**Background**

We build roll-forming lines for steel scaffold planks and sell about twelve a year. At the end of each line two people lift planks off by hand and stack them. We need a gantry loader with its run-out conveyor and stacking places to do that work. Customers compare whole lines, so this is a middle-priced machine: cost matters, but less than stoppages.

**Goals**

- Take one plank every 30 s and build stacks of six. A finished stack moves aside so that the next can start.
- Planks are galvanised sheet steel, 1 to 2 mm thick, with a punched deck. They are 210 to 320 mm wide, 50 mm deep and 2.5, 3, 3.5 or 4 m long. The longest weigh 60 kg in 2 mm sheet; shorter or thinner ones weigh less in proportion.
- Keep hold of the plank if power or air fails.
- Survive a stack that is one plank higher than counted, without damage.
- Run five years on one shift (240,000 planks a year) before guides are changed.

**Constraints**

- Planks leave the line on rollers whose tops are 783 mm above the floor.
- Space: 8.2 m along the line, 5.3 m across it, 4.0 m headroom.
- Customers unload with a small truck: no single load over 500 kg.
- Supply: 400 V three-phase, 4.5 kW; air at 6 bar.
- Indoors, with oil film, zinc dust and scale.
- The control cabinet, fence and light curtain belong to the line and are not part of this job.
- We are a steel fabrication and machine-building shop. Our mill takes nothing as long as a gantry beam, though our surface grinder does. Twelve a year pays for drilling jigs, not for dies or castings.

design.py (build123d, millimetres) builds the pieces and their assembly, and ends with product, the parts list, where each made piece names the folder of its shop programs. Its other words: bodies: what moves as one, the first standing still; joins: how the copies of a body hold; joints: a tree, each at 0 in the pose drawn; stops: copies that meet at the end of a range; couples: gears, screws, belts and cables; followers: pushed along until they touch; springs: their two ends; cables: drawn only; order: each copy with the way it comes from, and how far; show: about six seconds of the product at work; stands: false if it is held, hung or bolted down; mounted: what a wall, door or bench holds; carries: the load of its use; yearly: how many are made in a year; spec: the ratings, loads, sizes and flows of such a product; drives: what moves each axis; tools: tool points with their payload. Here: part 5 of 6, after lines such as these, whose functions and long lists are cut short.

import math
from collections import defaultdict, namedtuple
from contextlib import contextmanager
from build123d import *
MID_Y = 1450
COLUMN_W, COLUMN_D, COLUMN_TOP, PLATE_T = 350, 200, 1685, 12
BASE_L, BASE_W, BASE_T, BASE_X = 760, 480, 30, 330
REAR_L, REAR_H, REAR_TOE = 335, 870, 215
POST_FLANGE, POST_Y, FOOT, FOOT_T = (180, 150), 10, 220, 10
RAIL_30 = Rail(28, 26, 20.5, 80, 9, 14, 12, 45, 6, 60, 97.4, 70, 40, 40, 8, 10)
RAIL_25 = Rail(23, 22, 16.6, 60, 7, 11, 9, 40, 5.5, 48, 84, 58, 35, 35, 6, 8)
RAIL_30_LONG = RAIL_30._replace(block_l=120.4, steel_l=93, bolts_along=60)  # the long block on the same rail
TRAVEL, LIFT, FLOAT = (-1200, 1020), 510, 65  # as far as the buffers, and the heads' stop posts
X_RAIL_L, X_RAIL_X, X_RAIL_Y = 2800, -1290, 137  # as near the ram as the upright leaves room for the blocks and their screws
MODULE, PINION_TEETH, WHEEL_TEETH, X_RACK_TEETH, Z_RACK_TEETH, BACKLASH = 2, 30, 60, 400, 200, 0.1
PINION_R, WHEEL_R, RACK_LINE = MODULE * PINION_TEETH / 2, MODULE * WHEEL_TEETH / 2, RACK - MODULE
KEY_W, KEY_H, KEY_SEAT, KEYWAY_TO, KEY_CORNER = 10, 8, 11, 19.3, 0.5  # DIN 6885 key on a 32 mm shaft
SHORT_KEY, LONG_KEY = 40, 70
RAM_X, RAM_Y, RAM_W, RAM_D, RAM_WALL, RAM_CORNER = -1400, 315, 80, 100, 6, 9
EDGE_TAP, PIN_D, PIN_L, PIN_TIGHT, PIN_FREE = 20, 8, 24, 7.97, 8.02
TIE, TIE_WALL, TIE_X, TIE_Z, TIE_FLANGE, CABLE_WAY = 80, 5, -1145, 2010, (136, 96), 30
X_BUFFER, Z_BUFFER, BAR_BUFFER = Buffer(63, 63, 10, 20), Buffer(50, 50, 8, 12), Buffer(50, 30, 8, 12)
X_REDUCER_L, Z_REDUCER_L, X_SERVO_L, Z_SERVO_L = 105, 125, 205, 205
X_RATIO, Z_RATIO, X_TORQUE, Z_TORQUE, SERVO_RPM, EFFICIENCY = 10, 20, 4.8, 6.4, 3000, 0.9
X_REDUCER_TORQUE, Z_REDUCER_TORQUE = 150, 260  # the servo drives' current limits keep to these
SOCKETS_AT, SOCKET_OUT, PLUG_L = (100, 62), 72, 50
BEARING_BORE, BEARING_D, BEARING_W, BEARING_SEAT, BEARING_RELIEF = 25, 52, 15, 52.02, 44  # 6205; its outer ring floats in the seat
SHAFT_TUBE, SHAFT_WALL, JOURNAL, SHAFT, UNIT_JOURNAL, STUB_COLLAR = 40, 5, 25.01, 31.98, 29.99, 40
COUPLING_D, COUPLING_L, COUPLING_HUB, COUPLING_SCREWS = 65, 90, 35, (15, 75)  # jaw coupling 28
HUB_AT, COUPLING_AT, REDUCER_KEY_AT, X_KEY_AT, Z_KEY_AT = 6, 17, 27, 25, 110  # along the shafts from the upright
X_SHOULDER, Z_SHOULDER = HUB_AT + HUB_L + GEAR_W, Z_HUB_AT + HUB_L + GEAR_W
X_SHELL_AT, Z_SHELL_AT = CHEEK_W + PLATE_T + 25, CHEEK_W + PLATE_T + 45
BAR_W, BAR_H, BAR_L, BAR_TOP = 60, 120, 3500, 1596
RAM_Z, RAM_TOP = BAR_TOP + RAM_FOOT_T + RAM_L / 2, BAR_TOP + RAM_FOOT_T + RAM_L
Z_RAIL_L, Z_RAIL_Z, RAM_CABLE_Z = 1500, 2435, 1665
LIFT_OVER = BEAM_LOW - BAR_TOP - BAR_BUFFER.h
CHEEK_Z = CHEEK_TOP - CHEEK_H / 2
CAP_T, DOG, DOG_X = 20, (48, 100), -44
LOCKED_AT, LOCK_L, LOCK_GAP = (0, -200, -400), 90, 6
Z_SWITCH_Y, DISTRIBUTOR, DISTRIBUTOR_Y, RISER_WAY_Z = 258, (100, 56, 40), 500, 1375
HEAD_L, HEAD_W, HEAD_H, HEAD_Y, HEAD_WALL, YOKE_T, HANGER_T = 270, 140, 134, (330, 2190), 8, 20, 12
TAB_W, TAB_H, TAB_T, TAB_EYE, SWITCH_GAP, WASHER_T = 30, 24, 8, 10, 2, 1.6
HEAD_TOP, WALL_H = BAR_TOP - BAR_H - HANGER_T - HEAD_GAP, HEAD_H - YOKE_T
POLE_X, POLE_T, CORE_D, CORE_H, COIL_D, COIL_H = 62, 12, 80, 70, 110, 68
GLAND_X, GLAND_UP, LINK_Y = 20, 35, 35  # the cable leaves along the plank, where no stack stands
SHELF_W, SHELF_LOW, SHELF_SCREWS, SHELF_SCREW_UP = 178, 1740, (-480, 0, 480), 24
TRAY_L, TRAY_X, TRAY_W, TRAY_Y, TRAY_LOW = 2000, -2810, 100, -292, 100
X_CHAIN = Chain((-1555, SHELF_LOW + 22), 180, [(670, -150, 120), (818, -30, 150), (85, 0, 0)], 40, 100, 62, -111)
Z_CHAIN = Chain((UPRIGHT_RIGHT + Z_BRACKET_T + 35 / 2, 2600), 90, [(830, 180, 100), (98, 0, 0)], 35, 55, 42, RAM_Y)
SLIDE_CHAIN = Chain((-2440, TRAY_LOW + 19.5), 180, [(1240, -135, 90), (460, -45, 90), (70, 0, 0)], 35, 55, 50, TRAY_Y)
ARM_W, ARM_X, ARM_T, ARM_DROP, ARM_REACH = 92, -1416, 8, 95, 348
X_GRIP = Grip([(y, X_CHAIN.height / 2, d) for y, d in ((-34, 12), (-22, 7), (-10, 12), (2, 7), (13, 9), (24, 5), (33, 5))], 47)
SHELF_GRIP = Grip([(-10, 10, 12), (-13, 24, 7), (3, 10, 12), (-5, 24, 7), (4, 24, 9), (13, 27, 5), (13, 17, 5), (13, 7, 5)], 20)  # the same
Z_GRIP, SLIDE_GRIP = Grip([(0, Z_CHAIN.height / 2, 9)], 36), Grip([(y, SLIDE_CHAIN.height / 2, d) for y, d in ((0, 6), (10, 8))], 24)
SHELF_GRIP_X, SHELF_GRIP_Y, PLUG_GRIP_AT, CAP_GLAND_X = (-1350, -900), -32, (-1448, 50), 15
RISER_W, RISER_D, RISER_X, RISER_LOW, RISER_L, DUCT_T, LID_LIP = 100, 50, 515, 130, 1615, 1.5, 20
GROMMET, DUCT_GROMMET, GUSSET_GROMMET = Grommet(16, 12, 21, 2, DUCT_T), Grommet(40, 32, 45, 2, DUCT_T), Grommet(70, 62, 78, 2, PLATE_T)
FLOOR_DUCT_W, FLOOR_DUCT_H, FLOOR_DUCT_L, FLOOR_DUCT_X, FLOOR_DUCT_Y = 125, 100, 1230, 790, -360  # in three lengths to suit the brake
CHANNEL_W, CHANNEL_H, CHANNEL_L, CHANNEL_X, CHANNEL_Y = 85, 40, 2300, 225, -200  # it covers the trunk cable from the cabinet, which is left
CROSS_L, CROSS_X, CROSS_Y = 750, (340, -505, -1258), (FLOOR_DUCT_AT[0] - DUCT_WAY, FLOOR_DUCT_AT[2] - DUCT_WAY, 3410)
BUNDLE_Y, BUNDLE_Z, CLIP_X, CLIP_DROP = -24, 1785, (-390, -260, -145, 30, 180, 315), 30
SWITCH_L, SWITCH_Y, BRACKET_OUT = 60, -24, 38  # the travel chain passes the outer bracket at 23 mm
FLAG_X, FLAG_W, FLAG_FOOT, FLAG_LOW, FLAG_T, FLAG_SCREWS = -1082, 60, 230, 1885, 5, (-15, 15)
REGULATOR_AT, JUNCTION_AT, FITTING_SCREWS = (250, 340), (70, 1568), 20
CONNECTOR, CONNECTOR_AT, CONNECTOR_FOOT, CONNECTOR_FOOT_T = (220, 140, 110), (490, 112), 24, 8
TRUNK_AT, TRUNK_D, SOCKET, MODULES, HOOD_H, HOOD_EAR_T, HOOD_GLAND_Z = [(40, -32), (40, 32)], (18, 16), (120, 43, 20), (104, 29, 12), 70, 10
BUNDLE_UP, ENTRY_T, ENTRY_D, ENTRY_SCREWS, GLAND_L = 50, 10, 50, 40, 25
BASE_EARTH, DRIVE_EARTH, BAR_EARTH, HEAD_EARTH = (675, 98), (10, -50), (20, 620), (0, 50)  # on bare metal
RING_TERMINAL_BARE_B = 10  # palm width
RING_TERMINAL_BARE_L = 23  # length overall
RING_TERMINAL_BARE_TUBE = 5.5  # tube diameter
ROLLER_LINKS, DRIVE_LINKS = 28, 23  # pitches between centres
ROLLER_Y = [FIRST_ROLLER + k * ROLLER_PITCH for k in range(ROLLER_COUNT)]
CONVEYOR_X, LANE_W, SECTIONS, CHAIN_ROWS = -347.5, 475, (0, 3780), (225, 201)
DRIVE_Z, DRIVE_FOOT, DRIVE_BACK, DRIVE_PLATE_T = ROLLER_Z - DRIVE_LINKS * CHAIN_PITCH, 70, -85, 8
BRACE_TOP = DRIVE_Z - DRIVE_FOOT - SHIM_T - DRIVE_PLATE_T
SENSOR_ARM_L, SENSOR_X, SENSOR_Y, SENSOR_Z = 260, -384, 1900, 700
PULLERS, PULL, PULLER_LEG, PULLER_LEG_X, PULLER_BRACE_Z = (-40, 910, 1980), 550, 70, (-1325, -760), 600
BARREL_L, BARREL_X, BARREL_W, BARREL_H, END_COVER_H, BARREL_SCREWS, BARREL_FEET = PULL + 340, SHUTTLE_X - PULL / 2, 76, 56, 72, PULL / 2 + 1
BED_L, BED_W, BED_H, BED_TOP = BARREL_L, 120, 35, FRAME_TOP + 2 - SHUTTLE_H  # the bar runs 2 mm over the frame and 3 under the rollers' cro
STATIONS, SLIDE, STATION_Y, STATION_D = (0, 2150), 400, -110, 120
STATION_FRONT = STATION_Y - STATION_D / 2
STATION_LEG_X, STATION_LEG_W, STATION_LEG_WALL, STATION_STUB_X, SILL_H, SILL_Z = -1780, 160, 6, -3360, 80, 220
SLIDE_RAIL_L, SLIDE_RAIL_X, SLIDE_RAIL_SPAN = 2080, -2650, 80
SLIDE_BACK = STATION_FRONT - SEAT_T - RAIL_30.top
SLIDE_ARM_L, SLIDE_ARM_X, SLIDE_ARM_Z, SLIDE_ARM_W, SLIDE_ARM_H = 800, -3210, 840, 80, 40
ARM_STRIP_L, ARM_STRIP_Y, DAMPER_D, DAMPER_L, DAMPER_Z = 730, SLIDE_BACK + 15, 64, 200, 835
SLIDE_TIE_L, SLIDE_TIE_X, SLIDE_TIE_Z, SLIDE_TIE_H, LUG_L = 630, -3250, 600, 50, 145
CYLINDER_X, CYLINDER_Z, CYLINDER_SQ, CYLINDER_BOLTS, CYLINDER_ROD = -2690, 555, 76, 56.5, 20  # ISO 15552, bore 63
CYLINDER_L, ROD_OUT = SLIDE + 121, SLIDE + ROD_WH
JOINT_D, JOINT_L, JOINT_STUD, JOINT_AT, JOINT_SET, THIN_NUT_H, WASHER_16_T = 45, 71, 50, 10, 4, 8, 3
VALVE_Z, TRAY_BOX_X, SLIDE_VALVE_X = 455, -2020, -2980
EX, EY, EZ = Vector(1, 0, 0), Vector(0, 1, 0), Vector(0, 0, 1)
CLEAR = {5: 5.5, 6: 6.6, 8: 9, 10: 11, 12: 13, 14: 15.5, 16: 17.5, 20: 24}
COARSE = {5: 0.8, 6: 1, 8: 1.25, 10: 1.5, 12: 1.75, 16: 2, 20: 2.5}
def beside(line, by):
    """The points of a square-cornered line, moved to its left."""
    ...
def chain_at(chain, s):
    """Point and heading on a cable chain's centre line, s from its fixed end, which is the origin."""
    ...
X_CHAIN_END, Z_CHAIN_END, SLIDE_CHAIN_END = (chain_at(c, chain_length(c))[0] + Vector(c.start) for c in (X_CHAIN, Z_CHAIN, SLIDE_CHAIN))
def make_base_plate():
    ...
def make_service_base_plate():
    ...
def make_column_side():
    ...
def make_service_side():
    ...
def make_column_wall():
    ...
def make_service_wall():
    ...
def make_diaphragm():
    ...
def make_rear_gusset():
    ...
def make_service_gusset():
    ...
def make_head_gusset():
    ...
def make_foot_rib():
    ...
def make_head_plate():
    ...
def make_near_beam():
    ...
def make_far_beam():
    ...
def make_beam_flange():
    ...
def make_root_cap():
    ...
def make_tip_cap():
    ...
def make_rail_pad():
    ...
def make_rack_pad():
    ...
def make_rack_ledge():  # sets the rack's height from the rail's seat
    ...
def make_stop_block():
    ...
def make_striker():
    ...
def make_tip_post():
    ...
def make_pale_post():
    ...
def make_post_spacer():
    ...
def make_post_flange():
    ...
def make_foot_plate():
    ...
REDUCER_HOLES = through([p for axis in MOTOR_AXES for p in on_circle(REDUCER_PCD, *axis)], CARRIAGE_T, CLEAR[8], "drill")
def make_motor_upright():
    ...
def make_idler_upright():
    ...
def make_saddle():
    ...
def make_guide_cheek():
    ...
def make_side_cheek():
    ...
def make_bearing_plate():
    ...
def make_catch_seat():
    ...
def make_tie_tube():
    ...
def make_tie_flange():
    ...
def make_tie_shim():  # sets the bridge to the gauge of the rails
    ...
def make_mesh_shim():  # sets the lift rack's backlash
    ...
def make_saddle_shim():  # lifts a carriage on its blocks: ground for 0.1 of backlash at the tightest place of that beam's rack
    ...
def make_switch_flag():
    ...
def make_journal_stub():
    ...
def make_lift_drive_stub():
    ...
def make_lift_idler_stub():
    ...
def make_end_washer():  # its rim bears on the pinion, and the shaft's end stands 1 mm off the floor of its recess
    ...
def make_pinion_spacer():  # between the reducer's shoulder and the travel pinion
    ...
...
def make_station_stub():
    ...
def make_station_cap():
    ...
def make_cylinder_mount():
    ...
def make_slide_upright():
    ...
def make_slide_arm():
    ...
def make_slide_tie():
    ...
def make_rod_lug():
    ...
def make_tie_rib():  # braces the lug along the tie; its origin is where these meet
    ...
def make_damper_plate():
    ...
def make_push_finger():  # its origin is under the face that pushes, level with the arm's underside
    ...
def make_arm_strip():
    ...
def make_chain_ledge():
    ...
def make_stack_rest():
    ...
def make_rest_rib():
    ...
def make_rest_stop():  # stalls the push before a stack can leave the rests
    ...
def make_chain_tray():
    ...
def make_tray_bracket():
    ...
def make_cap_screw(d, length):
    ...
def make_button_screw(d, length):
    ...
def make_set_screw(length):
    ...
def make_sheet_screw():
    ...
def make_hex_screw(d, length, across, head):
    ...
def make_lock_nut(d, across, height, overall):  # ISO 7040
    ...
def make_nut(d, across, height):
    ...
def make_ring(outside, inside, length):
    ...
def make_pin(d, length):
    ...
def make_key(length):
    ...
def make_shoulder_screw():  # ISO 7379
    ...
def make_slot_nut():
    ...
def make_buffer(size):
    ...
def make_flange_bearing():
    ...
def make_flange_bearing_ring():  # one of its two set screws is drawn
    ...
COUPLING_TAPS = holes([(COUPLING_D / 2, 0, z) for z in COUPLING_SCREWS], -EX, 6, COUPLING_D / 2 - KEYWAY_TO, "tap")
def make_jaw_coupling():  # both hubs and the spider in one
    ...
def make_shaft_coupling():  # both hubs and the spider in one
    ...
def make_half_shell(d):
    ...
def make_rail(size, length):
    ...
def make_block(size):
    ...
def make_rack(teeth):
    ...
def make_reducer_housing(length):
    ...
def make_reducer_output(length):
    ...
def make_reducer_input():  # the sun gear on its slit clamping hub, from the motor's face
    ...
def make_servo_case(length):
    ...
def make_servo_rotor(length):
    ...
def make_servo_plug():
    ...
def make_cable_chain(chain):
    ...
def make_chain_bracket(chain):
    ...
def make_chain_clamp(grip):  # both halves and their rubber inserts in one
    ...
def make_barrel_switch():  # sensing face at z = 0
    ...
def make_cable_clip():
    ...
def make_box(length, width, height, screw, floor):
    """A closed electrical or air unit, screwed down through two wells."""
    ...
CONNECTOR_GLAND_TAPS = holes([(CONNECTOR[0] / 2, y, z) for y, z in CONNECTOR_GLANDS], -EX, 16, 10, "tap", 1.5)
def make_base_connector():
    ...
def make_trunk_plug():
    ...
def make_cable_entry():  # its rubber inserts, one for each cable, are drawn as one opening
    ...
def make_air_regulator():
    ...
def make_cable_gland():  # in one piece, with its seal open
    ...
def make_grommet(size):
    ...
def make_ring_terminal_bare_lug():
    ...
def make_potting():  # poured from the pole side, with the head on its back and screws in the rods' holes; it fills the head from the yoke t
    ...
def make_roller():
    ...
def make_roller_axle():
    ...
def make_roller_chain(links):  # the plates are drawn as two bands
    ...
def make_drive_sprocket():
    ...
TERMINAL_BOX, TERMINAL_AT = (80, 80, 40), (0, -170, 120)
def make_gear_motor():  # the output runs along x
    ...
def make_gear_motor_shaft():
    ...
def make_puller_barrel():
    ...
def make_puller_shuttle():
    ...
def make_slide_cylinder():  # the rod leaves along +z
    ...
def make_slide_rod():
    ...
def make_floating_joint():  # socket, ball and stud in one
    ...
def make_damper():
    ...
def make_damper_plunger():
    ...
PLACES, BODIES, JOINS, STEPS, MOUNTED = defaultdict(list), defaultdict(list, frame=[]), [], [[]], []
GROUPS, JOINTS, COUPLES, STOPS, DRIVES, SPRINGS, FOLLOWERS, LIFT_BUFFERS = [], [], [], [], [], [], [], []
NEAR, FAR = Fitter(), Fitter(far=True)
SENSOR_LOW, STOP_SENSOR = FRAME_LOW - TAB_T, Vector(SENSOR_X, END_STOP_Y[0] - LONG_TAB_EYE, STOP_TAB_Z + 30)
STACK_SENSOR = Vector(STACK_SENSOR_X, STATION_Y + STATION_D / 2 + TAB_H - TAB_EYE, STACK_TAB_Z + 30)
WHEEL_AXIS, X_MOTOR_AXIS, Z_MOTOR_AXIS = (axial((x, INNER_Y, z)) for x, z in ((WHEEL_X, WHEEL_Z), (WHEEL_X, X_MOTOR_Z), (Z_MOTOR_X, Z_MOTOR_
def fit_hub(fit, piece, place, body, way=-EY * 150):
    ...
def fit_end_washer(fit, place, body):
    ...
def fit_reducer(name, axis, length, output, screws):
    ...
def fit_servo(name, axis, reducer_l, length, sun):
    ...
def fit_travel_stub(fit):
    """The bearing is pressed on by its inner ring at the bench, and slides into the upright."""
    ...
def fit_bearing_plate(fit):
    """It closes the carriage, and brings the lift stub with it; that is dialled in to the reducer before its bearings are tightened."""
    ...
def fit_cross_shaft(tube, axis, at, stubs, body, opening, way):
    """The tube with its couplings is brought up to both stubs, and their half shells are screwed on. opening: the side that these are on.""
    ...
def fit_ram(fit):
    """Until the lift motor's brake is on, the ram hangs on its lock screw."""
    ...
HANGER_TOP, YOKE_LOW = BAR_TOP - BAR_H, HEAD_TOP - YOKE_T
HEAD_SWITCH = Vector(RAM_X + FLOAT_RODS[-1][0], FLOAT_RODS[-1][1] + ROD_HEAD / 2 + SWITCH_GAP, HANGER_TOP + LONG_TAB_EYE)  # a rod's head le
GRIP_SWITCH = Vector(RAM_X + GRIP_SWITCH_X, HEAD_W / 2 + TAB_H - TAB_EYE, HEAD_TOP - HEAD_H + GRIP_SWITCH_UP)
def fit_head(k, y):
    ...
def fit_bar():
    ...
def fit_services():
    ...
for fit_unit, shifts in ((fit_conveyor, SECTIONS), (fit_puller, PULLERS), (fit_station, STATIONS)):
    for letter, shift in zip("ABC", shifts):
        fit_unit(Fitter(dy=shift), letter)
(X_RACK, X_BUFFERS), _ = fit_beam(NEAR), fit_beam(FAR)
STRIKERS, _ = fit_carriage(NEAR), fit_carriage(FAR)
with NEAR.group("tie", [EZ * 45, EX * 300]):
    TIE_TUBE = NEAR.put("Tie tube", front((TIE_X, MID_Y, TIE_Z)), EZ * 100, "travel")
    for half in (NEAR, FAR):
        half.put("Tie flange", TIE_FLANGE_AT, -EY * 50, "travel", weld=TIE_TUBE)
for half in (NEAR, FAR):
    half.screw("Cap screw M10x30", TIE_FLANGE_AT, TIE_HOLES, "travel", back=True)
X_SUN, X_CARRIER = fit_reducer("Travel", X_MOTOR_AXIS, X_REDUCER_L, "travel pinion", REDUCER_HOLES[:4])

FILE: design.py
Z_SUN, Z_CARRIER = fit_reducer("Lift", Z_MOTOR_AXIS, Z_REDUCER_L, "lift shaft", REDUCER_HOLES[4:])
X_PINION = fit_hub(NEAR, "Pinion", X_MOTOR_AXIS * Pos(0, 0, HUB_AT), "travel pinion", EY * 250)
fit_end_washer(NEAR, X_MOTOR_AXIS * Pos(0, 0, X_SHOULDER), "travel pinion")
NEAR.put("Jaw coupling", Z_MOTOR_AXIS * Pos(0, 0, COUPLING_AT), EY * 250, "lift shaft")
X_STUBS, WHEELS = zip(*[fit_travel_stub(half) for half in (NEAR, FAR)])
(Z_RACK, CATCH_LUG), _ = fit_ram(NEAR), fit_ram(FAR)
Z_STUBS, Z_PINIONS = zip(*[fit_bearing_plate(half) for half in (NEAR, FAR)])
NEAR.screw("Set screw M6x8", Z_MOTOR_AXIS * Pos(0, 0, COUPLING_AT), COUPLING_TAPS, "lift shaft", sink=COUPLING_D / 2 - KEY_SEAT - KEY_H - 8)
fit_cross_shaft("Travel tube", WHEEL_AXIS, X_SHELL_AT, X_STUBS, "travel shaft", -EX, -EZ * 400)
fit_cross_shaft("Lift tube", Z_MOTOR_AXIS, Z_SHELL_AT, Z_STUBS, "lift shaft", EZ, EX * 400)
X_SERVO, X_PLUGS = fit_servo("Travel", X_MOTOR_AXIS, X_REDUCER_L, X_SERVO_L, X_SUN)

Z_SERVO, Z_PLUGS = fit_servo("Lift", Z_MOTOR_AXIS, Z_REDUCER_L, Z_SERVO_L, Z_SUN)
TOP_BUFFER = fit_bar()
POLES = [fit_head(letter, y) for letter, y in zip("AB", HEAD_Y)]
X_SWITCH_X = fit_services()

COUPLES += [{"follows": "travel shaft", "drive": "travel", "ratio": math.degrees(1 / WHEEL_R), "between": WHEELS[0] + [X_RACK]},
            {"follows": "travel pinion", "drive": "travel shaft", "ratio": -WHEEL_TEETH / PINION_TEETH, "between": X_PINION + WHEELS[0]},
            {"follows": "travel rotor", "drive": "travel pinion", "ratio": X_RATIO, "between": X_SUN + X_CARRIER, "unit": True},
            {"follows": "lift shaft", "drive": "lift", "ratio": math.degrees(1 / PINION_R), "between": Z_PINIONS[0] + Z_RACK},
            {"follows": "lift rotor", "drive": "lift shaft", "ratio": Z_RATIO, "between": Z_SUN + Z_CARRIER, "unit": True}]
STOPS += [{"joint": "travel", "at": at, "between": [striker, buffer]} for at, striker, buffer in zip(TRAVEL, STRIKERS, X_BUFFERS)]
STOPS += [{"joint": "lift", "at": -LIFT, "between": CATCH_LUG + LIFT_BUFFERS[-1:]}, {"joint": "lift", "at": LIFT_OVER, "between": TOP_BUFFER + ["Near beam-1"]}]
for axis_name, servo, torque, ratio, limit in (("travel", X_SERVO, X_TORQUE, X_RATIO, X_REDUCER_TORQUE), ("lift", Z_SERVO, Z_TORQUE, Z_RATIO, Z_REDUCER_TORQUE)):
    geared = torque * ratio * EFFICIENCY
    DRIVES.append({"joint": axis_name, "by": servo, "rated": round(1000 * geared / PINION_R), "peak": int(1000 * min(3 * geared, limit) / PINION_R),
                   "speed": round(SERVO_RPM / ratio / 60 * 2 * math.pi * PINION_R), "brake": True})


# ---------------------------------------------------------------- Cables and hoses
def bent(body, corners, radius=40):
    """Points and directions along straight runs with round corners."""
    points = [Vector(p) for p in corners]
    ways = [(b - a).normalized() for a, b in zip(points, points[1:])]
    out = [(points[0], ways[0])]
    for before, corner, after, a, b in zip(points, points[1:], points[2:], ways, ways[1:]):
        cut = min(max(radius * math.tan(math.radians(a.get_angle(b)) / 2), 10), 0.48 * (corner - before).length, 0.48 * (after - corner).length)
        out += [(corner - a * cut, a), (corner + b * cut, b)]
    return [[body, list(p), list(way)] for p, way in out + [(points[-1], ways[-1])]]


def in_chain(chain, y, fixed, moving):
    """Through a cable chain: the fixed body has the run up to the middle of the first bend."""
    marks, s = [0], 0
    for straight, turn, radius in chain.legs:
        arc = math.radians(abs(turn)) * radius
        marks += [s + straight + arc * k / 2 for k in range(3 if turn else 1)]
        s += straight + arc
    spots = [(p + Vector(chain.start), way) for p, way in (chain_at(chain, s) for s in marks)]
    return [[fixed if k < 3 else moving, [p.X, y, p.Y], [way.X, 0, way.Y]] for k, (p, way) in enumerate(spots)]


def trunk(dy, n, upto=None):
    """From the base connector through the gusset, up the duct, and along the beam through the clips; dy and n place a cable in the bundle."""
    line = beside([(RISER_X, BASE_T + BUNDLE_UP + dy), (RISER_X, BUNDLE_Z), (CLIP_X[0] - 20, BUNDLE_Z)], -n)
    return [(line[0].X, CONNECTOR_AT[1] - CONNECTOR[1] / 2, line[0].Y), *[(p.X, BUNDLE_Y + dy, p.Y) for p in line]][:upto]


def to_carriage(dy, n, lane):
    """On through both clamps on the shelf, and across into its lane of the chain."""
    start, (across_y, up, _) = trunk(dy, n), SHELF_GRIP.lanes[[y for y, *_ in X_GRIP.lanes].index(lane)]
    clamped = [(x, SHELF_GRIP_Y + across_y, SHELF_LOW + 2 + up) for x in (SHELF_GRIP_X[1] + 120, SHELF_GRIP_X[0] - 35)]
    y, (x, z) = X_CHAIN.y + lane, X_CHAIN.start
    return bent("frame", start + [(start[-1][0] - 60, *start[-1][1:]), *clamped, (x + 40, y, z), (x + 5, y, z)]) + in_chain(X_CHAIN, y, "frame", "travel")


def over_arm(lane, out_x):
    """From the chain's end through both clamps on its arm, with a turn over the lift motor between them."""
    y, z, turn_x, back_y = X_CHAIN.y + lane, X_CHAIN_END.Y, X_CHAIN_END.X + 110 - lane, PLUG_GRIP_AT[1] - lane
    return [(X_CHAIN_END.X + 10, y, z), (turn_x, y, z), (turn_x, back_y, z), (out_x, back_y, z)]


def to_plug(lane, plug, k):
    drop_x = ARM_X - ARM_W / 2 - 42 - 14 * k
    return bent("travel", over_arm(lane, drop_x) + [(drop_x, PLUG_GRIP_AT[1] - lane, plug.Z), (drop_x, plug.Y, plug.Z), plug])


BLUE, EARTH = "#1f7fd0 plastic", "#8fb51e plastic"


LUG_MOUTH = RING_TERMINAL_BARE_L - RING_TERMINAL_BARE_B / 2


def cable(d, *runs, finish="black rubber"):
    return {"d": d, "finish": finish, "through": [point for run in runs for point in run]}


def hose(*corners):
    return cable(8, bent("frame", corners, 50), finish=BLUE)


def carriage_cables():
    end_x, end_z, switch_x = X_CHAIN_END.X + 10, X_CHAIN_END.Y, RAM_X + DOG_X - DOG[0] / 2 - SWITCH_GAP - SWITCH_L
    far_y, way_z, gland_x = 2 * MID_Y - Z_SWITCH_Y, TIE_Z + 12, RAM_X + CAP_GLAND_X
    *servos, (magnets, magnet_d), (near, switch_d), (far, _) = [(y, d) for y, _, d in X_GRIP.lanes]
    out = [cable(d, to_carriage(dy, n, lane), to_plug(lane, plug, k))
           for k, ((lane, d), (dy, n), plug) in enumerate(zip(servos, ((-6, 6), (2, -10), (7, 6), (10, -5)), Z_PLUGS + X_PLUGS))]
    out.append(cable(magnet_d, to_carriage(-8, -6, magnets),
                     bent("travel", [(end_x, X_CHAIN.y + magnets, end_z), (end_x + 55, X_CHAIN.y + magnets, end_z), (end_x + 110, X_CHAIN.y + magnets + 20, end_z + 45), (-1220, RAM_Y - 120, end_z + 85),
                                     (Z_CHAIN.start[0], RAM_Y - 90, end_z - 5), (Z_CHAIN.start[0], RAM_Y, end_z - 5), (Z_CHAIN.start[0], RAM_Y, Z_CHAIN.start[1] - 15)]),
                     in_chain(Z_CHAIN, RAM_Y, "travel", "lift"),
                     bent("lift", [(Z_CHAIN_END.X, RAM_Y, Z_CHAIN_END.Y - 5), (Z_CHAIN_END.X, RAM_Y, RAM_TOP + 83), (gland_x, RAM_Y, RAM_TOP + 66), (gland_x, RAM_Y, RAM_TOP - 100), (RAM_X - 5, RAM_Y, RAM_TOP - 300),
                                   (RAM_X - 5, RAM_Y, RAM_CABLE_Z), (RAM_X + 110, RAM_Y, RAM_CABLE_Z), (RAM_X + 110, DISTRIBUTOR_Y - 30, BAR_TOP + 20), (RAM_X + 28, DISTRIBUTOR_Y - 30, BAR_TOP + 20)], 28)))
    out.append(cable(switch_d, to_carriage(1, -2, near), bent("travel", over_arm(near, switch_x - 50) + [(switch_x - 50, Z_SWITCH_Y, CHEEK_Z), (switch_x, Z_SWITCH_Y, CHEEK_Z)], 20)))
    out.append(cable(switch_d, to_carriage(-14, -1, far),
                     bent("travel", [(end_x, X_CHAIN.y + far, end_z), (end_x + 45, X_CHAIN.y + far, end_z), (end_x + 70, X_CHAIN.y + far + 30, end_z + 25), (TIE_X, 100, end_z + 25), (TIE_X, 100, way_z),
                                     (TIE_X, 2 * MID_Y - 110, way_z), (switch_x - 50, 2 * MID_Y - 110, CHEEK_Z), (switch_x - 50, far_y, CHEEK_Z), (switch_x, far_y, CHEEK_Z)], 20)))
    return out


def head_cables():
    """The far head's three cables lie in the bar's side slot."""
    box_x, box_z, slot_x, slot_z = RAM_X + DISTRIBUTOR[1] / 2, BAR_TOP + DISTRIBUTOR[2] / 2, RAM_X + BAR_W / 2 - 9, BAR_TOP - BAR_H / 2
    drop_x, drop_y, gland_x, gland_z = RAM_X + 72, HEAD_W / 2 + GLAND_L + 35, RAM_X + GLAND_X, YOKE_LOW - WALL_H / 2 + GLAND_UP
    coil_y = math.sqrt((COIL_D / 2) ** 2 - (POLE_X - GLAND_X) ** 2)
    link_x, bond = POLE_X - math.sqrt((COIL_D / 2) ** 2 - LINK_Y ** 2), (DISTRIBUTOR_Y + DISTRIBUTOR[0] / 2, BAR_EARTH[1] - LUG_MOUTH)
    out = [cable(4, bent("lift", [(RAM_X + BAR_EARTH[0], y, BAR_TOP + RING_TERMINAL_BARE_TUBE / 2) for y in bond]), finish=EARTH)]

    def in_slot(y, k, dz):
        """Each cable passes the slot's lips at a place of its own."""
        half = [(box_x + 25, 90 + 50 * k, 0), (slot_x, 140 + 50 * k, 0), (slot_x, 180 + 50 * k, dz)]
        return [(x, DISTRIBUTOR_Y + s, slot_z + z) for x, s, z in half] + [(x, y - 60 - s, slot_z + z) for x, s, z in half[::-1]] if y > MID_Y else []

    for letter, y, dy in zip("AB", HEAD_Y, (-10, 30)):
        head, start, tail = f"head {letter}", DISTRIBUTOR_Y + dy, HEAD_SWITCH + EY * (y + SWITCH_L)
        out.append(cable(8, bent("lift", [(box_x, start, box_z - 8), (box_x + 60, start, box_z - 8), *in_slot(y, 0, -6), (drop_x, y + drop_y, slot_z), (drop_x, y + drop_y, HANGER_TOP)], 30),
                         bent(head, [(drop_x, y + drop_y, gland_z + 30), (drop_x, y + drop_y, gland_z), (gland_x, y + drop_y, gland_z), (gland_x, y + coil_y, gland_z)], 25)))
        out.append(cable(4, bent(head, [(RAM_X + s * link_x, y - LINK_Y, gland_z) for s in (1, -1)])))  # joins the two coils in parallel
        lug = Vector(RAM_X + HEAD_EARTH[0], y + HEAD_EARTH[1], YOKE_LOW) + EX * LUG_MOUTH - EZ * RING_TERMINAL_BARE_TUBE / 2
        out.append(cable(3.5, bent(head, [(gland_x, y + 55, gland_z), (lug.X + 24, y + 57, gland_z), (lug.X + 24, y + 57, lug.Z), lug], 12), finish=EARTH))
        out.append(cable(5, bent("lift", [(box_x, start + 12, box_z + 8), (box_x + 40, start + 12, box_z + 8), *in_slot(y, 1, 7), (tail.X, tail.Y + 45, slot_z + 20), tail + EY * 45, tail], 20)))
        grip = GRIP_SWITCH + EY * y + EZ * SWITCH_L
        out.append(cable(5, bent("lift", [(box_x, start - 12, box_z + 8), (box_x + 30, start - 12, box_z + 8), *in_slot(y, 2, 1),
                                          (box_x + 25, grip.Y + 30, slot_z), (box_x + 25, grip.Y + 30, HANGER_TOP)], 20),
                         bent(head, [(grip.X, grip.Y, grip.Z + 45), grip])))
    return out


# Where each line lies across a channel, and its height in the duct's grommets: conveyor motors A and B, stations A and B, two plank sensors, air to stations A and B
FLOOR_LANES = [(36, 6), (8, 26), (10, 6), (-1, 20), (-7, 26), (-12.5, 32), (22, 6), (0, 36)]
STATION_FOOT_X = STATION_LEG_X + FOOT / 2 + 15
TOE_X = COLUMN_W + REAR_L + 20


def from_connector(k):
    """Out of a gland of the base connector, round the gusset's toe, and down to its lane."""
    at, (dy, low) = CONNECTOR_GLAND_TAPS[k].at, FLOOR_LANES[k]
    (x, y, z), drop_x = Vector(*CONNECTOR_AT, BASE_T) + at, 645 + at.Y
    return [(x - 10, y, z), (TOE_X + at.Y / 2.5, y, z), (TOE_X + at.Y / 2.5, -30, z), (drop_x, CROSS_Y[0] + dy, z), (drop_x, CROSS_Y[0] + dy, low)]


def cabinet_trunks():
    """From their plugs round the gusset's toe, along the base plate, and away under the floor channel."""
    out = []
    for k, (d, (dx, dy)) in enumerate(zip(TRUNK_D, TRUNK_AT)):
        x, y, z = CONNECTOR_AT[0] + dx + SOCKET[0] / 2 + GLAND_L, CONNECTOR_AT[1] + dy, BASE_T + CONNECTOR[2] + SOCKET[2] + HOOD_GLAND_Z
        front_y, lane_x, toe_x = COLUMN_D / 2 - BASE_W / 2 - 13 - 20 * k, CHANNEL_X - 16 + 32 * k, TOE_X - 7 + 20 * k
        out.append(cable(d, bent("frame", [(x, y, z), (toe_x, y, z), (toe_x, -50, 130), (600, front_y, 120), (450, front_y, 22), (lane_x, front_y, 22),
                                           (lane_x, CHANNEL_Y - 100, 22), (lane_x, CHANNEL_Y - 300, d / 2), (lane_x, CHANNEL_Y - CHANNEL_L, d / 2)], 3 * d)))
    return out


def through_duct(k, line):
    """Into the floor duct, along it, and out into the second or the third line of cross channels."""
    dy, z = FLOOR_LANES[k]
    x, y = FLOOR_DUCT_X + 10 - 3 * dy, CROSS_Y[line] + dy
    return [(x, CROSS_Y[0] + dy, z), (x, CROSS_Y[0] + 300, 7), (x, y - 300, 7), (x, y, z), (CROSS_X[0] + CROSS_L / 2 - 30, y, min(z, 32)), (CROSS_X[0], y, 6)]


def to_station(k, far):
    """Under the channels as far as a station's foot."""
    return (through_duct(k, 1) if far else []) + [(STATION_FOOT_X, CROSS_Y[far] + FLOOR_LANES[k][0], 6)]


def frame_cables():
    box_x, box_top, tail = COLUMN_W + 35, JUNCTION_AT[1] + 52.5, FLAG_LOW - SWITCH_GAP - SWITCH_L
    lane_y, lane_z = SHELF_GRIP_Y + SHELF_GRIP.lanes[-1][0], SHELF_LOW + 2 + SHELF_GRIP.lanes[-1][1]
    out = []
    for k, x in enumerate(X_SWITCH_X):
        y, z = -50 - 5 * k, BUNDLE_Z - 5
        on_shelf = [(x, SWITCH_Y, lane_z), (x + 100, lane_y, lane_z), (SHELF_GRIP_X[1] + 50, lane_y, lane_z), (-700, y, z + 22), (-300, y, z + 22)]
        run = [(x, SWITCH_Y, tail), *([(x, SWITCH_Y, z), (x + 60, y, z)] if x > CLIP_X[0] else on_shelf)]
        out.append(cable(5, bent("frame", run + [(box_x, y, z), (box_x, JUNCTION_AT[0] - 10 - 10 * k, box_top + 50), (box_x, JUNCTION_AT[0] - 10 - 10 * k, box_top)], 20)))
    down = trunk(4, 14, 2)[::-1]
    out.append(cable(6, bent("frame", [(box_x, JUNCTION_AT[0] - 20, box_top - 105), (box_x, JUNCTION_AT[0] - 20, box_top - 160), (RISER_X - 85, -20, RISER_WAY_Z), (RISER_X - 25, -20, RISER_WAY_Z),
                                       (RISER_X - 25, -20, 400), (down[0][0], -20, 200), *down], 20)))
    valve_y, lug_up = SLIDE_BACK - PLATE_T - 20, RING_TERMINAL_BARE_TUBE / 2
    end_x, lug_x = CONNECTOR_AT[0] + CONNECTOR[0] / 2, BASE_EARTH[0] - LUG_MOUTH
    out.append(cable(4, bent("frame", [(x, BASE_EARTH[1], BASE_T + z) for x, z in ((end_x, 14), (end_x + 28, 14), (lug_x - 12, lug_up), (lug_x, lug_up))], 15), finish=EARTH))
    for k, dy in enumerate(SECTIONS):
        box = Vector(DRIVE_X + DRIVE_BACK, ROLLER_Y[-1] + dy, DRIVE_Z) + Vector(TERMINAL_AT)
        back, rise_x = box - EX * TERMINAL_BOX[0] / 2, box.X + 110
        run = through_duct(k, 2) if k else [(rise_x + 10, CROSS_Y[0] + FLOOR_LANES[k][0], 6)]
        out.append(cable(9, bent("frame", from_connector(k) + run + [(rise_x, box.Y, 6), (rise_x, box.Y, box.Z), box], 30)))
        lug = Vector(CONVEYOR_X + DRIVE_EARTH[0], ROLLER_Y[-1] + dy + DRIVE_EARTH[1] - LUG_MOUTH, BRACE_TOP + DRIVE_PLATE_T + lug_up)
        out.append(cable(4, bent("frame", [back, (lug.X, back.Y, back.Z), (lug.X, back.Y, lug.Z), lug], 20), finish=EARTH))
    for k, (x, y, z) in ((4, (SENSOR_X, SENSOR_Y, SENSOR_Z)), (5, STOP_SENSOR)):
        gap = (CROSS_X[1] + CROSS_L / 2 + 12 - 6 * (k - 4), CROSS_Y[1] + FLOOR_LANES[k][0])
        out.append(cable(5, bent("frame", from_connector(k) + through_duct(k, 1) + [(*gap, 6), (*gap, 120), (x, y, 230), (x, y, z - SWITCH_L)], 20)))
    for k, dy in enumerate(STATIONS):
        box_end, y = TRAY_BOX_X - 125, TRAY_Y + dy
        out.append(cable(6, bent("frame", from_connector(2 + k) + to_station(2 + k, k) + [(STATION_FOOT_X, y, 6), (STATION_FOOT_X - 45, y, TRAY_LOW + 40), (box_end + 250, y, TRAY_LOW + 40)], 30)))
        out.append(cable(6, bent("frame", [(TRAY_BOX_X + 90, y, TRAY_LOW + 72), (TRAY_BOX_X + 90, y, SILL_Z + 90), (TRAY_BOX_X + 90, STATION_Y + dy, SILL_Z + 90), (TRAY_BOX_X + 90, STATION_Y + dy, VALVE_Z - 77.5)], 25)))
        tail = STACK_SENSOR + EY * dy - EZ * SWITCH_L
        out.append(cable(5, bent("frame", [tail, (tail.X, tail.Y, SILL_Z + 65), (tail.X, y, SILL_Z + 65), (tail.X, y, TRAY_LOW + 72)], 25)))
        chain = [[body, list(Vector(p) + EY * dy), way] for body, p, way in in_chain(SLIDE_CHAIN, TRAY_Y, "frame", f"station slide {'AB'[k]}")]
        out.append(cable(6, bent("frame", [(box_end, y, SLIDE_CHAIN.start[1]), (box_end - 100, y, SLIDE_CHAIN.start[1])]), chain,
                         bent(f"station slide {'AB'[k]}", [(SLIDE_CHAIN_END.X + 20, y, SLIDE_CHAIN_END.Y), (SLIDE_CHAIN_END.X + 70, y, SLIDE_CHAIN_END.Y), (SLIDE_VALVE_X - 90, valve_y + dy, SLIDE_TIE_Z + 20), (SLIDE_VALVE_X - 35, valve_y + dy, SLIDE_TIE_Z + 20)], 30)))
    return out


def air_hoses():
    x, y, z = REGULATOR_AT[0], -28, REGULATOR_AT[1]
    out = [hose((x - 42, y, z), (x - 95, y - 20, z), (x - 40, -90, 170), (x + 170, -85, 110), (RISER_X - 18, -75, BASE_T + BUNDLE_UP), (RISER_X - 18, CONNECTOR_AT[1] - CONNECTOR[1] / 2, BASE_T + BUNDLE_UP))]
    valve_x = STATION_LEG_X - STATION_LEG_W / 2 - 65
    for k, dy in enumerate(STATIONS):
        lane_y, lane_z, rise_y = CROSS_Y[0] + FLOOR_LANES[6 + k][0], FLOOR_LANES[6 + k][1], STATION_FRONT - 20 + dy
        feed = [(x + 42, y, z), (x + 85, y - 30, z), (x + 130, lane_y, 110), (x + 300, lane_y, lane_z)] if k else [(x + 42, y, z), (x + 85, y - 30, z), (x + 30, lane_y, 90), (x - 20, lane_y, lane_z)]
        rise = [(STATION_FOOT_X, rise_y, 6)] * k + [(STATION_FOOT_X, rise_y, VALVE_Z - 50)]
        out.append(hose(*feed, *to_station(6 + k, k), *rise, (valve_x, rise_y, VALVE_Z - 50), (valve_x, STATION_Y + dy - 50, VALVE_Z - 50)))
        for port, drop in ((CYLINDER_X + 18, 0), (CYLINDER_X + CYLINDER_L - 18, 25)):
            out.append(hose((valve_x - 65, STATION_Y + dy, VALVE_Z - 30 + drop), (port, STATION_Y + dy, VALVE_Z - 30 + drop), (port, STATION_Y + dy, CYLINDER_Z - CYLINDER_SQ / 2)))
        slide, lane, face_y, tray_z = f"station slide {'AB'[k]}", TRAY_Y + 10 + dy, SLIDE_BACK - PLATE_T - 20 + dy, SLIDE_CHAIN.start[1]
        chain = [[body, list(Vector(p) + EY * dy), way] for body, p, way in in_chain(SLIDE_CHAIN, TRAY_Y + 10, "frame", slide)]
        out.append(cable(8, bent("frame", [(valve_x - 40, STATION_Y + dy - 50, VALVE_Z), (valve_x - 40, lane, VALVE_Z), (valve_x - 220, lane, tray_z + 130), (valve_x - 340, lane, tray_z), (SLIDE_CHAIN.start[0] + 30, lane, tray_z)], 50), chain,
                         bent(slide, [(SLIDE_CHAIN_END.X + 20, lane, SLIDE_CHAIN_END.Y), (SLIDE_CHAIN_END.X + 90, lane, SLIDE_CHAIN_END.Y), (SLIDE_VALVE_X - 110, face_y, SLIDE_TIE_Z - 130), (SLIDE_VALVE_X, face_y, SLIDE_TIE_Z - 130),
                                      (SLIDE_VALVE_X, face_y, SLIDE_TIE_Z - 60)], 50), finish=BLUE))
        out.append(cable(8, bent(slide, [(SLIDE_VALVE_X, face_y, SLIDE_TIE_Z + 60), (SLIDE_VALVE_X, face_y, SLIDE_TIE_Z + 120), (-2670, face_y, SLIDE_TIE_Z + 120), (-2670, face_y - 30, DAMPER_Z), (-2670, SLIDE_BACK + (SLIDE_ARM_W - DAMPER_D) / 2 + dy, DAMPER_Z)], 50), finish=BLUE))
    for k, dy in enumerate(PULLERS):
        valve_y = STATION_Y + STATIONS[k > 0] + (50 if k != 1 else -50)
        out_y = valve_y + (1 if k != 1 else -1) * 110
        for along, rise in ((15, 0), (70, 20)):  # both ports are in the outer end cover
            port = (BARREL_X - BARREL_L / 2 + along, dy + BARREL_W / 2, BED_TOP + 40)
            out.append(hose((valve_x - 30, valve_y, VALVE_Z + rise), (valve_x - 30, out_y, VALVE_Z + rise), (-1560, out_y, VALVE_Z + rise), (port[0], dy + 130, VALVE_Z + rise), (port[0], dy + 130, port[2]), port))
    return out


def copies(piece, shape):
    return [place * shape for place in PLACES[piece]]


if __name__ == "__main__":
    assembly = Compound(children=[
        *copies("Base plate", make_base_plate()),  # Base plate
        *copies("Service base plate", make_service_base_plate()),  # Service base plate
        *copies("Column side", make_column_side()),  # Column side
        *copies("Service side", make_service_side()),  # Service side
        *copies("Column wall", make_column_wall()),  # Column wall
        *copies("Service wall", make_service_wall()),  # Service wall
        *copies("Diaphragm", make_diaphragm()),  # Diaphragm
        *copies("Rear gusset", make_rear_gusset()),  # Rear gusset
        *copies("Service gusset", make_service_gusset()),  # Service gusset
        *copies("Head gusset", make_head_gusset()),  # Head gusset
        *copies("Foot rib", make_foot_rib()),  # Foot rib
        *copies("Head plate", make_head_plate()),  # Head plate
        *copies("Near beam", make_near_beam()),  # Near beam
        *copies("Far beam", make_far_beam()),  # Far beam
        *copies("Beam flange", make_beam_flange()),  # Beam flange
        *copies("Root cap", make_root_cap()),  # Root cap
        *copies("Tip cap", make_tip_cap()),  # Tip cap
        *copies("Rail pad", make_rail_pad()),  # Rail pad
        *copies("Rack pad", make_rack_pad()),  # Rack pad
        *copies("Rack ledge", make_rack_ledge()),  # Rack ledge
        *copies("Stop block", make_stop_block()),  # Stop block
        *copies("Striker", make_striker()),  # Striker
        *copies("Tip post", make_tip_post()),  # Tip post
        *copies("Pale post", make_pale_post()),  # Pale post
        *copies("Post spacer", make_post_spacer()),  # Post spacer
        *copies("Post flange", make_post_flange()),  # Post flange
        *copies("Foot plate", make_foot_plate()),  # Foot plate
        *copies("Motor upright", make_motor_upright()),  # Motor upright
        *copies("Idler upright", make_idler_upright()),  # Idler upright
        *copies("Saddle", make_saddle()),  # Saddle
        *copies("Guide cheek", make_guide_cheek()),  # Guide cheek
        *copies("Side cheek", make_side_cheek()),  # Side cheek
        *copies("Bearing plate", make_bearing_plate()),  # Bearing plate
        *copies("Catch seat", make_catch_seat()),  # Catch seat
        *copies("Tie tube", make_tie_tube()),  # Tie tube
        *copies("Tie flange", make_tie_flange()),  # Tie flange
        *copies("Tie shim", make_tie_shim()),  # Tie shim
        *copies("Mesh shim", make_mesh_shim()),  # Mesh shim
        *copies("Saddle shim", make_saddle_shim()),  # Saddle shim
        *copies("Switch flag", make_switch_flag()),  # Switch flag
        *copies("Journal stub", make_journal_stub()),  # Journal stub
        *copies("Lift drive stub", make_lift_drive_stub()),  # Lift drive stub
        *copies("Lift idler stub", make_lift_idler_stub()),  # Lift idler stub
        *copies("Travel tube", make_travel_tube()),  # Travel tube
        *copies("Lift tube", make_lift_tube()),  # Lift tube
        *copies("Pinion", make_pinion()),  # Pinion
        *copies("Rack wheel", make_rack_wheel()),  # Rack wheel
        *copies("End washer", make_end_washer()),  # End washer
        *copies("Pinion spacer", make_pinion_spacer()),  # Pinion spacer
        *copies("Ram", make_ram()),  # Ram
        *copies("Ram pad", make_ram_pad()),  # Ram pad
        *copies("Rack bar", make_rack_bar()),  # Rack bar
        *copies("Rack seat", make_rack_seat()),  # Rack seat
        *copies("Catch lug", make_catch_lug()),  # Catch lug
        *copies("Ram foot", make_ram_foot()),  # Ram foot
        *copies("Ram cap", make_ram_cap()),  # Ram cap
        *copies("Switch dog", make_switch_dog()),  # Switch dog
        *copies("Gripper bar", make_gripper_bar()),  # Gripper bar
        *copies("Hanger", make_hanger()),  # Hanger
        *copies("Yoke", make_yoke()),  # Yoke
        *copies("Head side", make_head_side()),  # Head side
        *copies("Head end", make_head_end()),  # Head end
        *copies("Gland wall", make_gland_wall()),  # Gland wall
        *copies("Stop post", make_stop_post()),  # Stop post
        *copies("Switch tab", make_switch_tab()),  # Switch tab
        *copies("Long tab", make_long_tab()),  # Long tab
        *copies("Float bush", make_float_bush()),  # Float bush
        *copies("Float spring", make_float_spring()),  # Float spring
        *copies("Pole plate", make_pole_plate()),  # Pole plate
        *copies("Pole blade", make_pole_blade()),  # Pole blade
        *copies("Centre pole", make_centre_pole()),  # Centre pole
        *copies("Chain shelf", make_chain_shelf()),  # Chain shelf
        *copies("Chain guide", make_chain_guide()),  # Chain guide
        *copies("Chain arm", make_chain_arm()),  # Chain arm
        *copies("Lift chain bracket", make_lift_chain_bracket()),  # Lift chain bracket
        *copies("Chain mast", make_chain_mast()),  # Chain mast
        *copies("Mast cover", make_mast_cover()),  # Mast cover
        *copies("Switch bracket", make_switch_bracket()),  # Switch bracket
        *copies("Riser duct", make_riser_duct()),  # Riser duct
        *copies("Riser lid", make_riser_lid()),  # Riser lid
        *copies("Duct stay", make_duct_stay()),  # Duct stay
        *copies("Floor duct", make_floor_duct()),  # Floor duct
        *copies("Floor duct lid", make_floor_duct_lid()),  # Floor duct lid
        *copies("Floor channel", make_floor_channel()),  # Floor channel
        *copies("Cross channel", make_cross_channel()),  # Cross channel
        *copies("Plain frame", make_plain_frame()),  # Plain frame
        *copies("Chain frame", make_chain_frame()),  # Chain frame
        *copies("Conveyor leg", make_conveyor_leg()),  # Conveyor leg
        *copies("Leg gusset", make_leg_gusset()),  # Leg gusset
        *copies("Cross brace", make_cross_brace()),  # Cross brace
        *copies("Long brace", make_long_brace()),  # Long brace
        *copies("Leg foot", make_leg_foot()),  # Leg foot
        *copies("Drive plate", make_drive_plate()),  # Drive plate
        *copies("Cover strip", make_cover_strip()),  # Cover strip
        *copies("Guard boss", make_guard_boss()),  # Guard boss
        *copies("Sensor arm", make_sensor_arm()),  # Sensor arm
        *copies("End stop", make_end_stop()),  # End stop
        *copies("Stop bearer", make_stop_bearer()),  # Stop bearer
        *copies("Motor shim", make_motor_shim()),  # Motor shim
        *copies("Chain cover", make_chain_cover()),  # Chain cover
        *copies("Guide wedge", make_guide_wedge()),  # Guide wedge
        *copies("Chain pan", make_chain_pan()),  # Chain pan
        *copies("Drive pan", make_drive_pan()),  # Drive pan
        *copies("Pan end", make_pan_end()),  # Pan end
        *copies("Drive case", make_drive_case()),  # Drive case

        *copies("Case cap", make_case_cap()),  # Case cap
        *copies("Drive guard", make_drive_guard()),  # Drive guard
        *copies("End guard", make_end_guard()),  # End guard
        *copies("Puller leg", make_puller_leg()),  # Puller leg
        *copies("Puller brace", make_puller_brace()),  # Puller brace
        *copies("Puller bed", make_puller_bed()),  # Puller bed
        *copies("Pull bar", make_pull_bar()),  # Pull bar
        *copies("Pull hook", make_pull_hook()),  # Pull hook
        *copies("Plank skid", make_plank_skid()),  # Plank skid
        *copies("Wear pad", make_wear_pad()),  # Wear pad
        *copies("Station beam", make_station_beam()),  # Station beam
        *copies("Station pad", make_station_pad()),  # Station pad
        *copies("Station leg", make_station_leg()),  # Station leg
        *copies("Station rib", make_station_rib()),  # Station rib
        *copies("Station sill", make_station_sill()),  # Station sill
        *copies("Station stub", make_station_stub()),  # Station stub
        *copies("Station cap", make_station_cap()),  # Station cap
        *copies("Cylinder mount", make_cylinder_mount()),  # Cylinder mount
        *copies("Slide upright", make_slide_upright()),  # Slide upright
        *copies("Slide arm", make_slide_arm()),  # Slide arm
        *copies("Slide tie", make_slide_tie()),  # Slide tie
        *copies("Rod lug", make_rod_lug()),  # Rod lug
        *copies("Tie rib", make_tie_rib()),  # Tie rib
        *copies("Damper plate", make_damper_plate()),  # Damper plate
        *copies("Arm strip", make_arm_strip()),  # Arm strip
        *copies("Push finger", make_push_finger()),  # Push finger
        *copies("Chain ledge", make_chain_ledge()),  # Chain ledge
        *copies("Stack rest", make_stack_rest()),  # Stack rest
        *copies("Rest rib", make_rest_rib()),  # Rest rib
        *copies("Rest stop", make_rest_stop()),  # Rest stop
        *copies("Chain tray", make_chain_tray()),  # Chain tray
        *copies("Tray bracket", make_tray_bracket()),  # Tray bracket
        *copies("Cap screw M5x40", make_cap_screw(5, 40)),  # Cap screw M5x40
        *copies("Cap screw M5x45", make_cap_screw(5, 45)),  # Cap screw M5x45
        *copies("Cap screw M6x16", make_cap_screw(6, 16)),  # Cap screw M6x16
        *copies("Cap screw M6x20", make_cap_screw(6, 20)),  # Cap screw M6x20
        *copies("Cap screw M6x25", make_cap_screw(6, 25)),  # Cap screw M6x25
        *copies("Cap screw M6x30", make_cap_screw(6, 30)),  # Cap screw M6x30
        *copies("Cap screw M6x80", make_cap_screw(6, 80)),  # Cap screw M6x80
        *copies("Cap screw M8x20", make_cap_screw(8, 20)),  # Cap screw M8x20
        *copies("Cap screw M8x25", make_cap_screw(8, 25)),  # Cap screw M8x25
        *copies("Cap screw M8x30", make_cap_screw(8, 30)),  # Cap screw M8x30
        *copies("Cap screw M10x20", make_cap_screw(10, 20)),  # Cap screw M10x20
        *copies("Cap screw M10x25", make_cap_screw(10, 25)),  # Cap screw M10x25
        *copies("Cap screw M10x30", make_cap_screw(10, 30)),  # Cap screw M10x30
        *copies("Cap screw M10x35", make_cap_screw(10, 35)),  # Cap screw M10x35
        *copies("Stainless screw M10x100", make_cap_screw(10, 100)),  # Stainless screw M10x100
        *copies("Cap screw M12x25", make_cap_screw(12, 25)),  # Cap screw M12x25
        *copies("Cap screw M16x35", make_cap_screw(16, 35)),  # Cap screw M16x35
        *copies("Button screw M5x10", make_button_screw(5, 10)),  # Button screw M5x10
        *copies("Button screw M5x12", make_button_screw(5, 12)),  # Button screw M5x12
        *copies("Button screw M5x16", make_button_screw(5, 16)),  # Button screw M5x16
        *copies("Button screw M6x8", make_button_screw(6, 8)),  # Button screw M6x8
        *copies("Button screw M6x10", make_button_screw(6, 10)),  # Button screw M6x10
        *copies("Button screw M6x12", make_button_screw(6, 12)),  # Button screw M6x12
        *copies("Button screw M8x16", make_button_screw(8, 16)),  # Button screw M8x16
        *copies("Button screw M8x20", make_button_screw(8, 20)),  # Button screw M8x20
        *copies("Button screw M8x25", make_button_screw(8, 25)),  # Button screw M8x25
        *copies("Set screw M6x6", make_set_screw(6)),  # Set screw M6x6
        *copies("Set screw M6x8", make_set_screw(8)),  # Set screw M6x8
        *copies("Sheet screw 4.2x9.5", make_sheet_screw()),  # Sheet screw 4.2x9.5
        *copies("Jack screw M20x50", make_hex_screw(20, 50, 30, 12.5)),  # Jack screw M20x50
        *copies("Jack nut", make_nut(20, 30, 10)),  # Jack nut
        *copies("Hex screw M14x45", make_hex_screw(14, 45, 21, 8.8)),  # Hex screw M14x45
        *copies("Hex screw M14x60", make_hex_screw(14, 60, 21, 8.8)),  # Hex screw M14x60
        *copies("Lock screw M16x90", make_hex_screw(16, LOCK_L, 24, 10)),  # Lock screw M16x90
        *copies("Lock screw nut", make_nut(16, 24, 14.8)),  # Lock screw nut
        *copies("Levelling screw M12x25", make_hex_screw(12, 25, 18, 7.5)),  # Levelling screw M12x25
        *copies("Lock nut M5", make_lock_nut(5, 8, 4.7, 6.2)),  # Lock nut M5
        *copies("Lock nut M6", make_lock_nut(6, 10, 5.2, 7)),  # Lock nut M6
        *copies("Lock nut M14", make_lock_nut(14, 21, 12.8, 17)),  # Lock nut M14
        *copies("Washer M8", make_ring(16, 8.4, WASHER_T)),  # Washer M8
        *copies("Washer M16", make_ring(30, 17, WASHER_16_T)),  # Washer M16
        *copies("Rod nut", make_nut(16, 24, 14.8)),  # Rod nut
        *copies("Rod lock nut", make_nut(16, 24, THIN_NUT_H)),  # Rod lock nut
        *copies("Damper nut", make_nut(20, 30, 10)),  # Damper nut
        *copies("Switch nut", make_nut(12, 18, 6)),  # Switch nut
        *copies("Dowel", make_pin(12, 30)),  # Dowel
        *copies("Carriage dowel", make_pin(PIN_D, PIN_L)),  # Carriage dowel
        *copies("Bearing inner ring", make_ring(33.6, BEARING_BORE, BEARING_W)),  # Bearing inner ring
        *copies("Bearing outer ring", make_ring(BEARING_D, 33.7, BEARING_W)),  # Bearing outer ring
        *copies("Flange bearing", make_flange_bearing()),  # Flange bearing
        *copies("Flange bearing ring", make_flange_bearing_ring()),  # Flange bearing ring
        *copies("Jaw coupling", make_jaw_coupling()),  # Jaw coupling
        *copies("Shaft coupling", make_shaft_coupling()),  # Shaft coupling
        *copies("Stub shell", make_half_shell(UNIT_JOURNAL)),  # Stub shell
        *copies("Tube shell", make_half_shell(SHAFT_TUBE)),  # Tube shell
        *copies("Key 10x8x40", make_key(SHORT_KEY)),  # Key 10x8x40
        *copies("Key 10x8x70", make_key(LONG_KEY)),  # Key 10x8x70
        *copies("Shoulder screw", make_shoulder_screw()),  # Shoulder screw
        *copies("Slot nut", make_slot_nut()),  # Slot nut
        *copies("Travel buffer", make_buffer(X_BUFFER)),  # Travel buffer
        *copies("Lift buffer", make_buffer(Z_BUFFER)),  # Lift buffer
        *copies("Bar buffer", make_buffer(BAR_BUFFER)),  # Bar buffer
        *copies("Travel rail", make_rail(RAIL_30, X_RAIL_L)),  # Travel rail
        *copies("Travel block", make_block(RAIL_30_LONG)),  # Travel block
        *copies("Lift rail", make_rail(RAIL_25, Z_RAIL_L)),  # Lift rail
        *copies("Lift block", make_block(RAIL_25)),  # Lift block
        *copies("Station rail", make_rail(RAIL_30, SLIDE_RAIL_L)),  # Station rail
        *copies("Station block", make_block(RAIL_30)),  # Station block
        *copies("Travel rack", make_rack(X_RACK_TEETH)),  # Travel rack
        *copies("Lift rack", make_rack(Z_RACK_TEETH)),  # Lift rack
        *copies("Travel reducer housing", make_reducer_housing(X_REDUCER_L)),  # Travel reducer housing
        *copies("Travel reducer output", make_reducer_output(X_REDUCER_L)),  # Travel reducer output
        *copies("Travel reducer input", make_reducer_input()),  # Travel reducer input
        *copies("Travel servo case", make_servo_case(X_SERVO_L)),  # Travel servo case
        *copies("Travel servo rotor", make_servo_rotor(X_SERVO_L)),  # Travel servo rotor
        *copies("Lift reducer housing", make_reducer_housing(Z_REDUCER_L)),  # Lift reducer housing
        *copies("Lift reducer output", make_reducer_output(Z_REDUCER_L)),  # Lift reducer output
        *copies("Lift reducer input", make_reducer_input()),  # Lift reducer input
        *copies("Lift servo case", make_servo_case(Z_SERVO_L)),  # Lift servo case
        *copies("Lift servo rotor", make_servo_rotor(Z_SERVO_L)),  # Lift servo rotor
        *copies("Servo plug", make_servo_plug()),  # Servo plug
        *copies("Travel cable chain", make_cable_chain(X_CHAIN)),  # Travel cable chain
        *copies("Travel chain end", make_chain_bracket(X_CHAIN)),  # Travel chain end
        *copies("Travel chain clamp", make_chain_clamp(X_GRIP)),  # Travel chain clamp
        *copies("Shelf chain clamp", make_chain_clamp(SHELF_GRIP)),  # Shelf chain clamp
        *copies("Lift cable chain", make_cable_chain(Z_CHAIN)),  # Lift cable chain
        *copies("Lift chain end", make_chain_bracket(Z_CHAIN)),  # Lift chain end
        *copies("Lift chain clamp", make_chain_clamp(Z_GRIP)),  # Lift chain clamp
        *copies("Station cable chain", make_cable_chain(SLIDE_CHAIN)),  # Station cable chain
        *copies("Station chain end", make_chain_bracket(SLIDE_CHAIN)),  # Station chain end
        *copies("Station chain clamp", make_chain_clamp(SLIDE_GRIP)),  # Station chain clamp
        *copies("Plank sensor", make_barrel_switch()),  # Plank sensor
        *copies("Stack sensor", make_barrel_switch()),  # Stack sensor
        *copies("Proximity switch", make_barrel_switch()),  # Proximity switch
        *copies("Cable clip", make_cable_clip()),  # Cable clip
        *copies("Junction box", make_box(105, 100, 70, 6, 10)),  # Junction box
        *copies("Base connector", make_base_connector()),  # Base connector
        *copies("Trunk plug", make_trunk_plug()),  # Trunk plug
        *copies("Cable entry", make_cable_entry()),  # Cable entry
        *copies("Earth lug", make_ring_terminal_bare_lug()),  # Earth lug
        *copies("Head distributor", make_box(*DISTRIBUTOR, 8, 14)),  # Head distributor
        *copies("Valve block", make_box(155, 100, 130, 6, 74)),  # Valve block
        *copies("Slide valve", make_box(70, 120, 40, 6, 10)),  # Slide valve
        *copies("Tray box", make_box(250, 90, 70, 5, 3)),  # Tray box
        *copies("Air regulator", make_air_regulator()),  # Air regulator
        *copies("Cable gland", make_cable_gland()),  # Cable gland
        *copies("Grommet", make_grommet(GROMMET)),  # Grommet
        *copies("Duct grommet", make_grommet(DUCT_GROMMET)),  # Duct grommet
        *copies("Gusset grommet", make_grommet(GUSSET_GROMMET)),  # Gusset grommet
        *copies("Magnet core", make_ring(CORE_D, CLEAR[10], CORE_H)),  # Magnet core
        *copies("Magnet coil", make_ring(COIL_D, CORE_D + 0.2, COIL_H)),  # Magnet coil
        *copies("Potting", make_potting()),  # Potting
        *copies("Roller", make_roller()),  # Roller
        *copies("Roller axle", make_roller_axle()),  # Roller axle
        *copies("Roller chain", make_roller_chain(ROLLER_LINKS)),  # Roller chain
        *copies("Drive chain", make_roller_chain(DRIVE_LINKS)),  # Drive chain
        *copies("Drive sprocket", make_drive_sprocket()),  # Drive sprocket
        *copies("Gear motor", make_gear_motor()),  # Gear motor
        *copies("Gear motor shaft", make_gear_motor_shaft()),  # Gear motor shaft
        *copies("Puller barrel", make_puller_barrel()),  # Puller barrel
        *copies("Puller shuttle", make_puller_shuttle()),  # Puller shuttle
        *copies("Slide cylinder", make_slide_cylinder()),  # Slide cylinder
        *copies("Slide rod", make_slide_rod()),  # Slide rod
        *copies("Floating joint", make_floating_joint()),  # Floating joint
        *copies("Damper", make_damper()),  # Damper
        *copies("Damper plunger", make_damper_plunger()),  # Damper plunger
    ])

GREY, DARK, PALE, ORANGE, YELLOW = "#54585c paint", "#34363a paint", "#c9cbc8 paint", "#e8541c paint", "#d9a514 paint"
X_MOTOR = "AC servo motor 130 flange, 1.5 kW, 400 V 4.5 A, 4.8 N m, 3000 rpm, with absolute encoder and 24 V spring brake 5 N m"
Z_MOTOR = "AC servo motor 130 flange, 2 kW, 400 V 6 A, 6.4 N m, 3000 rpm, with multi-turn encoder and 24 V spring brake 12 N m"
X_REDUCER, Z_REDUCER = f"planetary reducer 120, {X_RATIO}:1, {X_REDUCER_TORQUE} N m", f"planetary reducer 120, two stages, {Z_RATIO}:1, {Z_REDUCER_TORQUE} N m"
ROLLER, GEAR_MOTOR = "conveyor roller 76 x 475 on sealed ball bearings, with two sprockets 08B 16 teeth", "worm gear motor 400 V 0.37 kW, 67 rpm, 35 N m, foot mounted"
SHAFT_BEARING = "sealed ball bearing 6205-2RS, 25 x 52 x 15"
FLANGE_BEARING, SHAFT_COUPLING = "two-bolt flange bearing UCFL206, self-aligning, bore 30, 19.5 kN", "jaw coupling 38 with half-shell clamping hubs, bores 30 and 40, 190 N m"
END_DAMPER = "hydraulic end damper with air return, stroke 25, 6 bar, stud M20"
RODLESS, AIR_CYLINDER = "guided rodless air cylinder 40 x 550, 750 N at 6 bar", "ISO air cylinder 63 x 400, magnetic piston, 1870 N at 6 bar"


def made(piece, finish, material="mild steel S235"):
    return {"folder": piece.lower().replace(" ", "_"), "material": material, "finish": finish}


def bought(what, material, finish, grams, threads=()):
    return {"bought": what, "material": material, "finish": finish, "grams": grams, "threads": list(threads)}


def male(d, pitch, start, end):
    return {"male": True, "d": d, "pitch": pitch, "from": [0, 0, start], "to": [0, 0, end]}


def stud(buffer):
    return [male(buffer.stud, COARSE[buffer.stud], 0, -buffer.stud_l)]


def tapped(some):
    return [{"male": False, "d": h.d, "pitch": h.pitch, "from": list(h.at), "to": list(h.at + h.way * h.depth)} for h in some]


def socket_threads(length):
    return [{"male": True, "d": 23, "pitch": 1, "from": [-SOCKET_OUT, 0, z - length], "to": [-SOCKET_OUT - 10, 0, z - length]} for z in SOCKETS_AT]


product = {
    "name": "Twin-cantilever gantry loader for a scaffold plank line",
    "yearly": 12,
    "pieces": {
        "Base plate": made("Base plate", GREY),
        "Service base plate": made("Service base plate", GREY),
        "Column side": made("Column side", GREY),
        "Service side": made("Service side", GREY),
        "Column wall": made("Column wall", GREY),
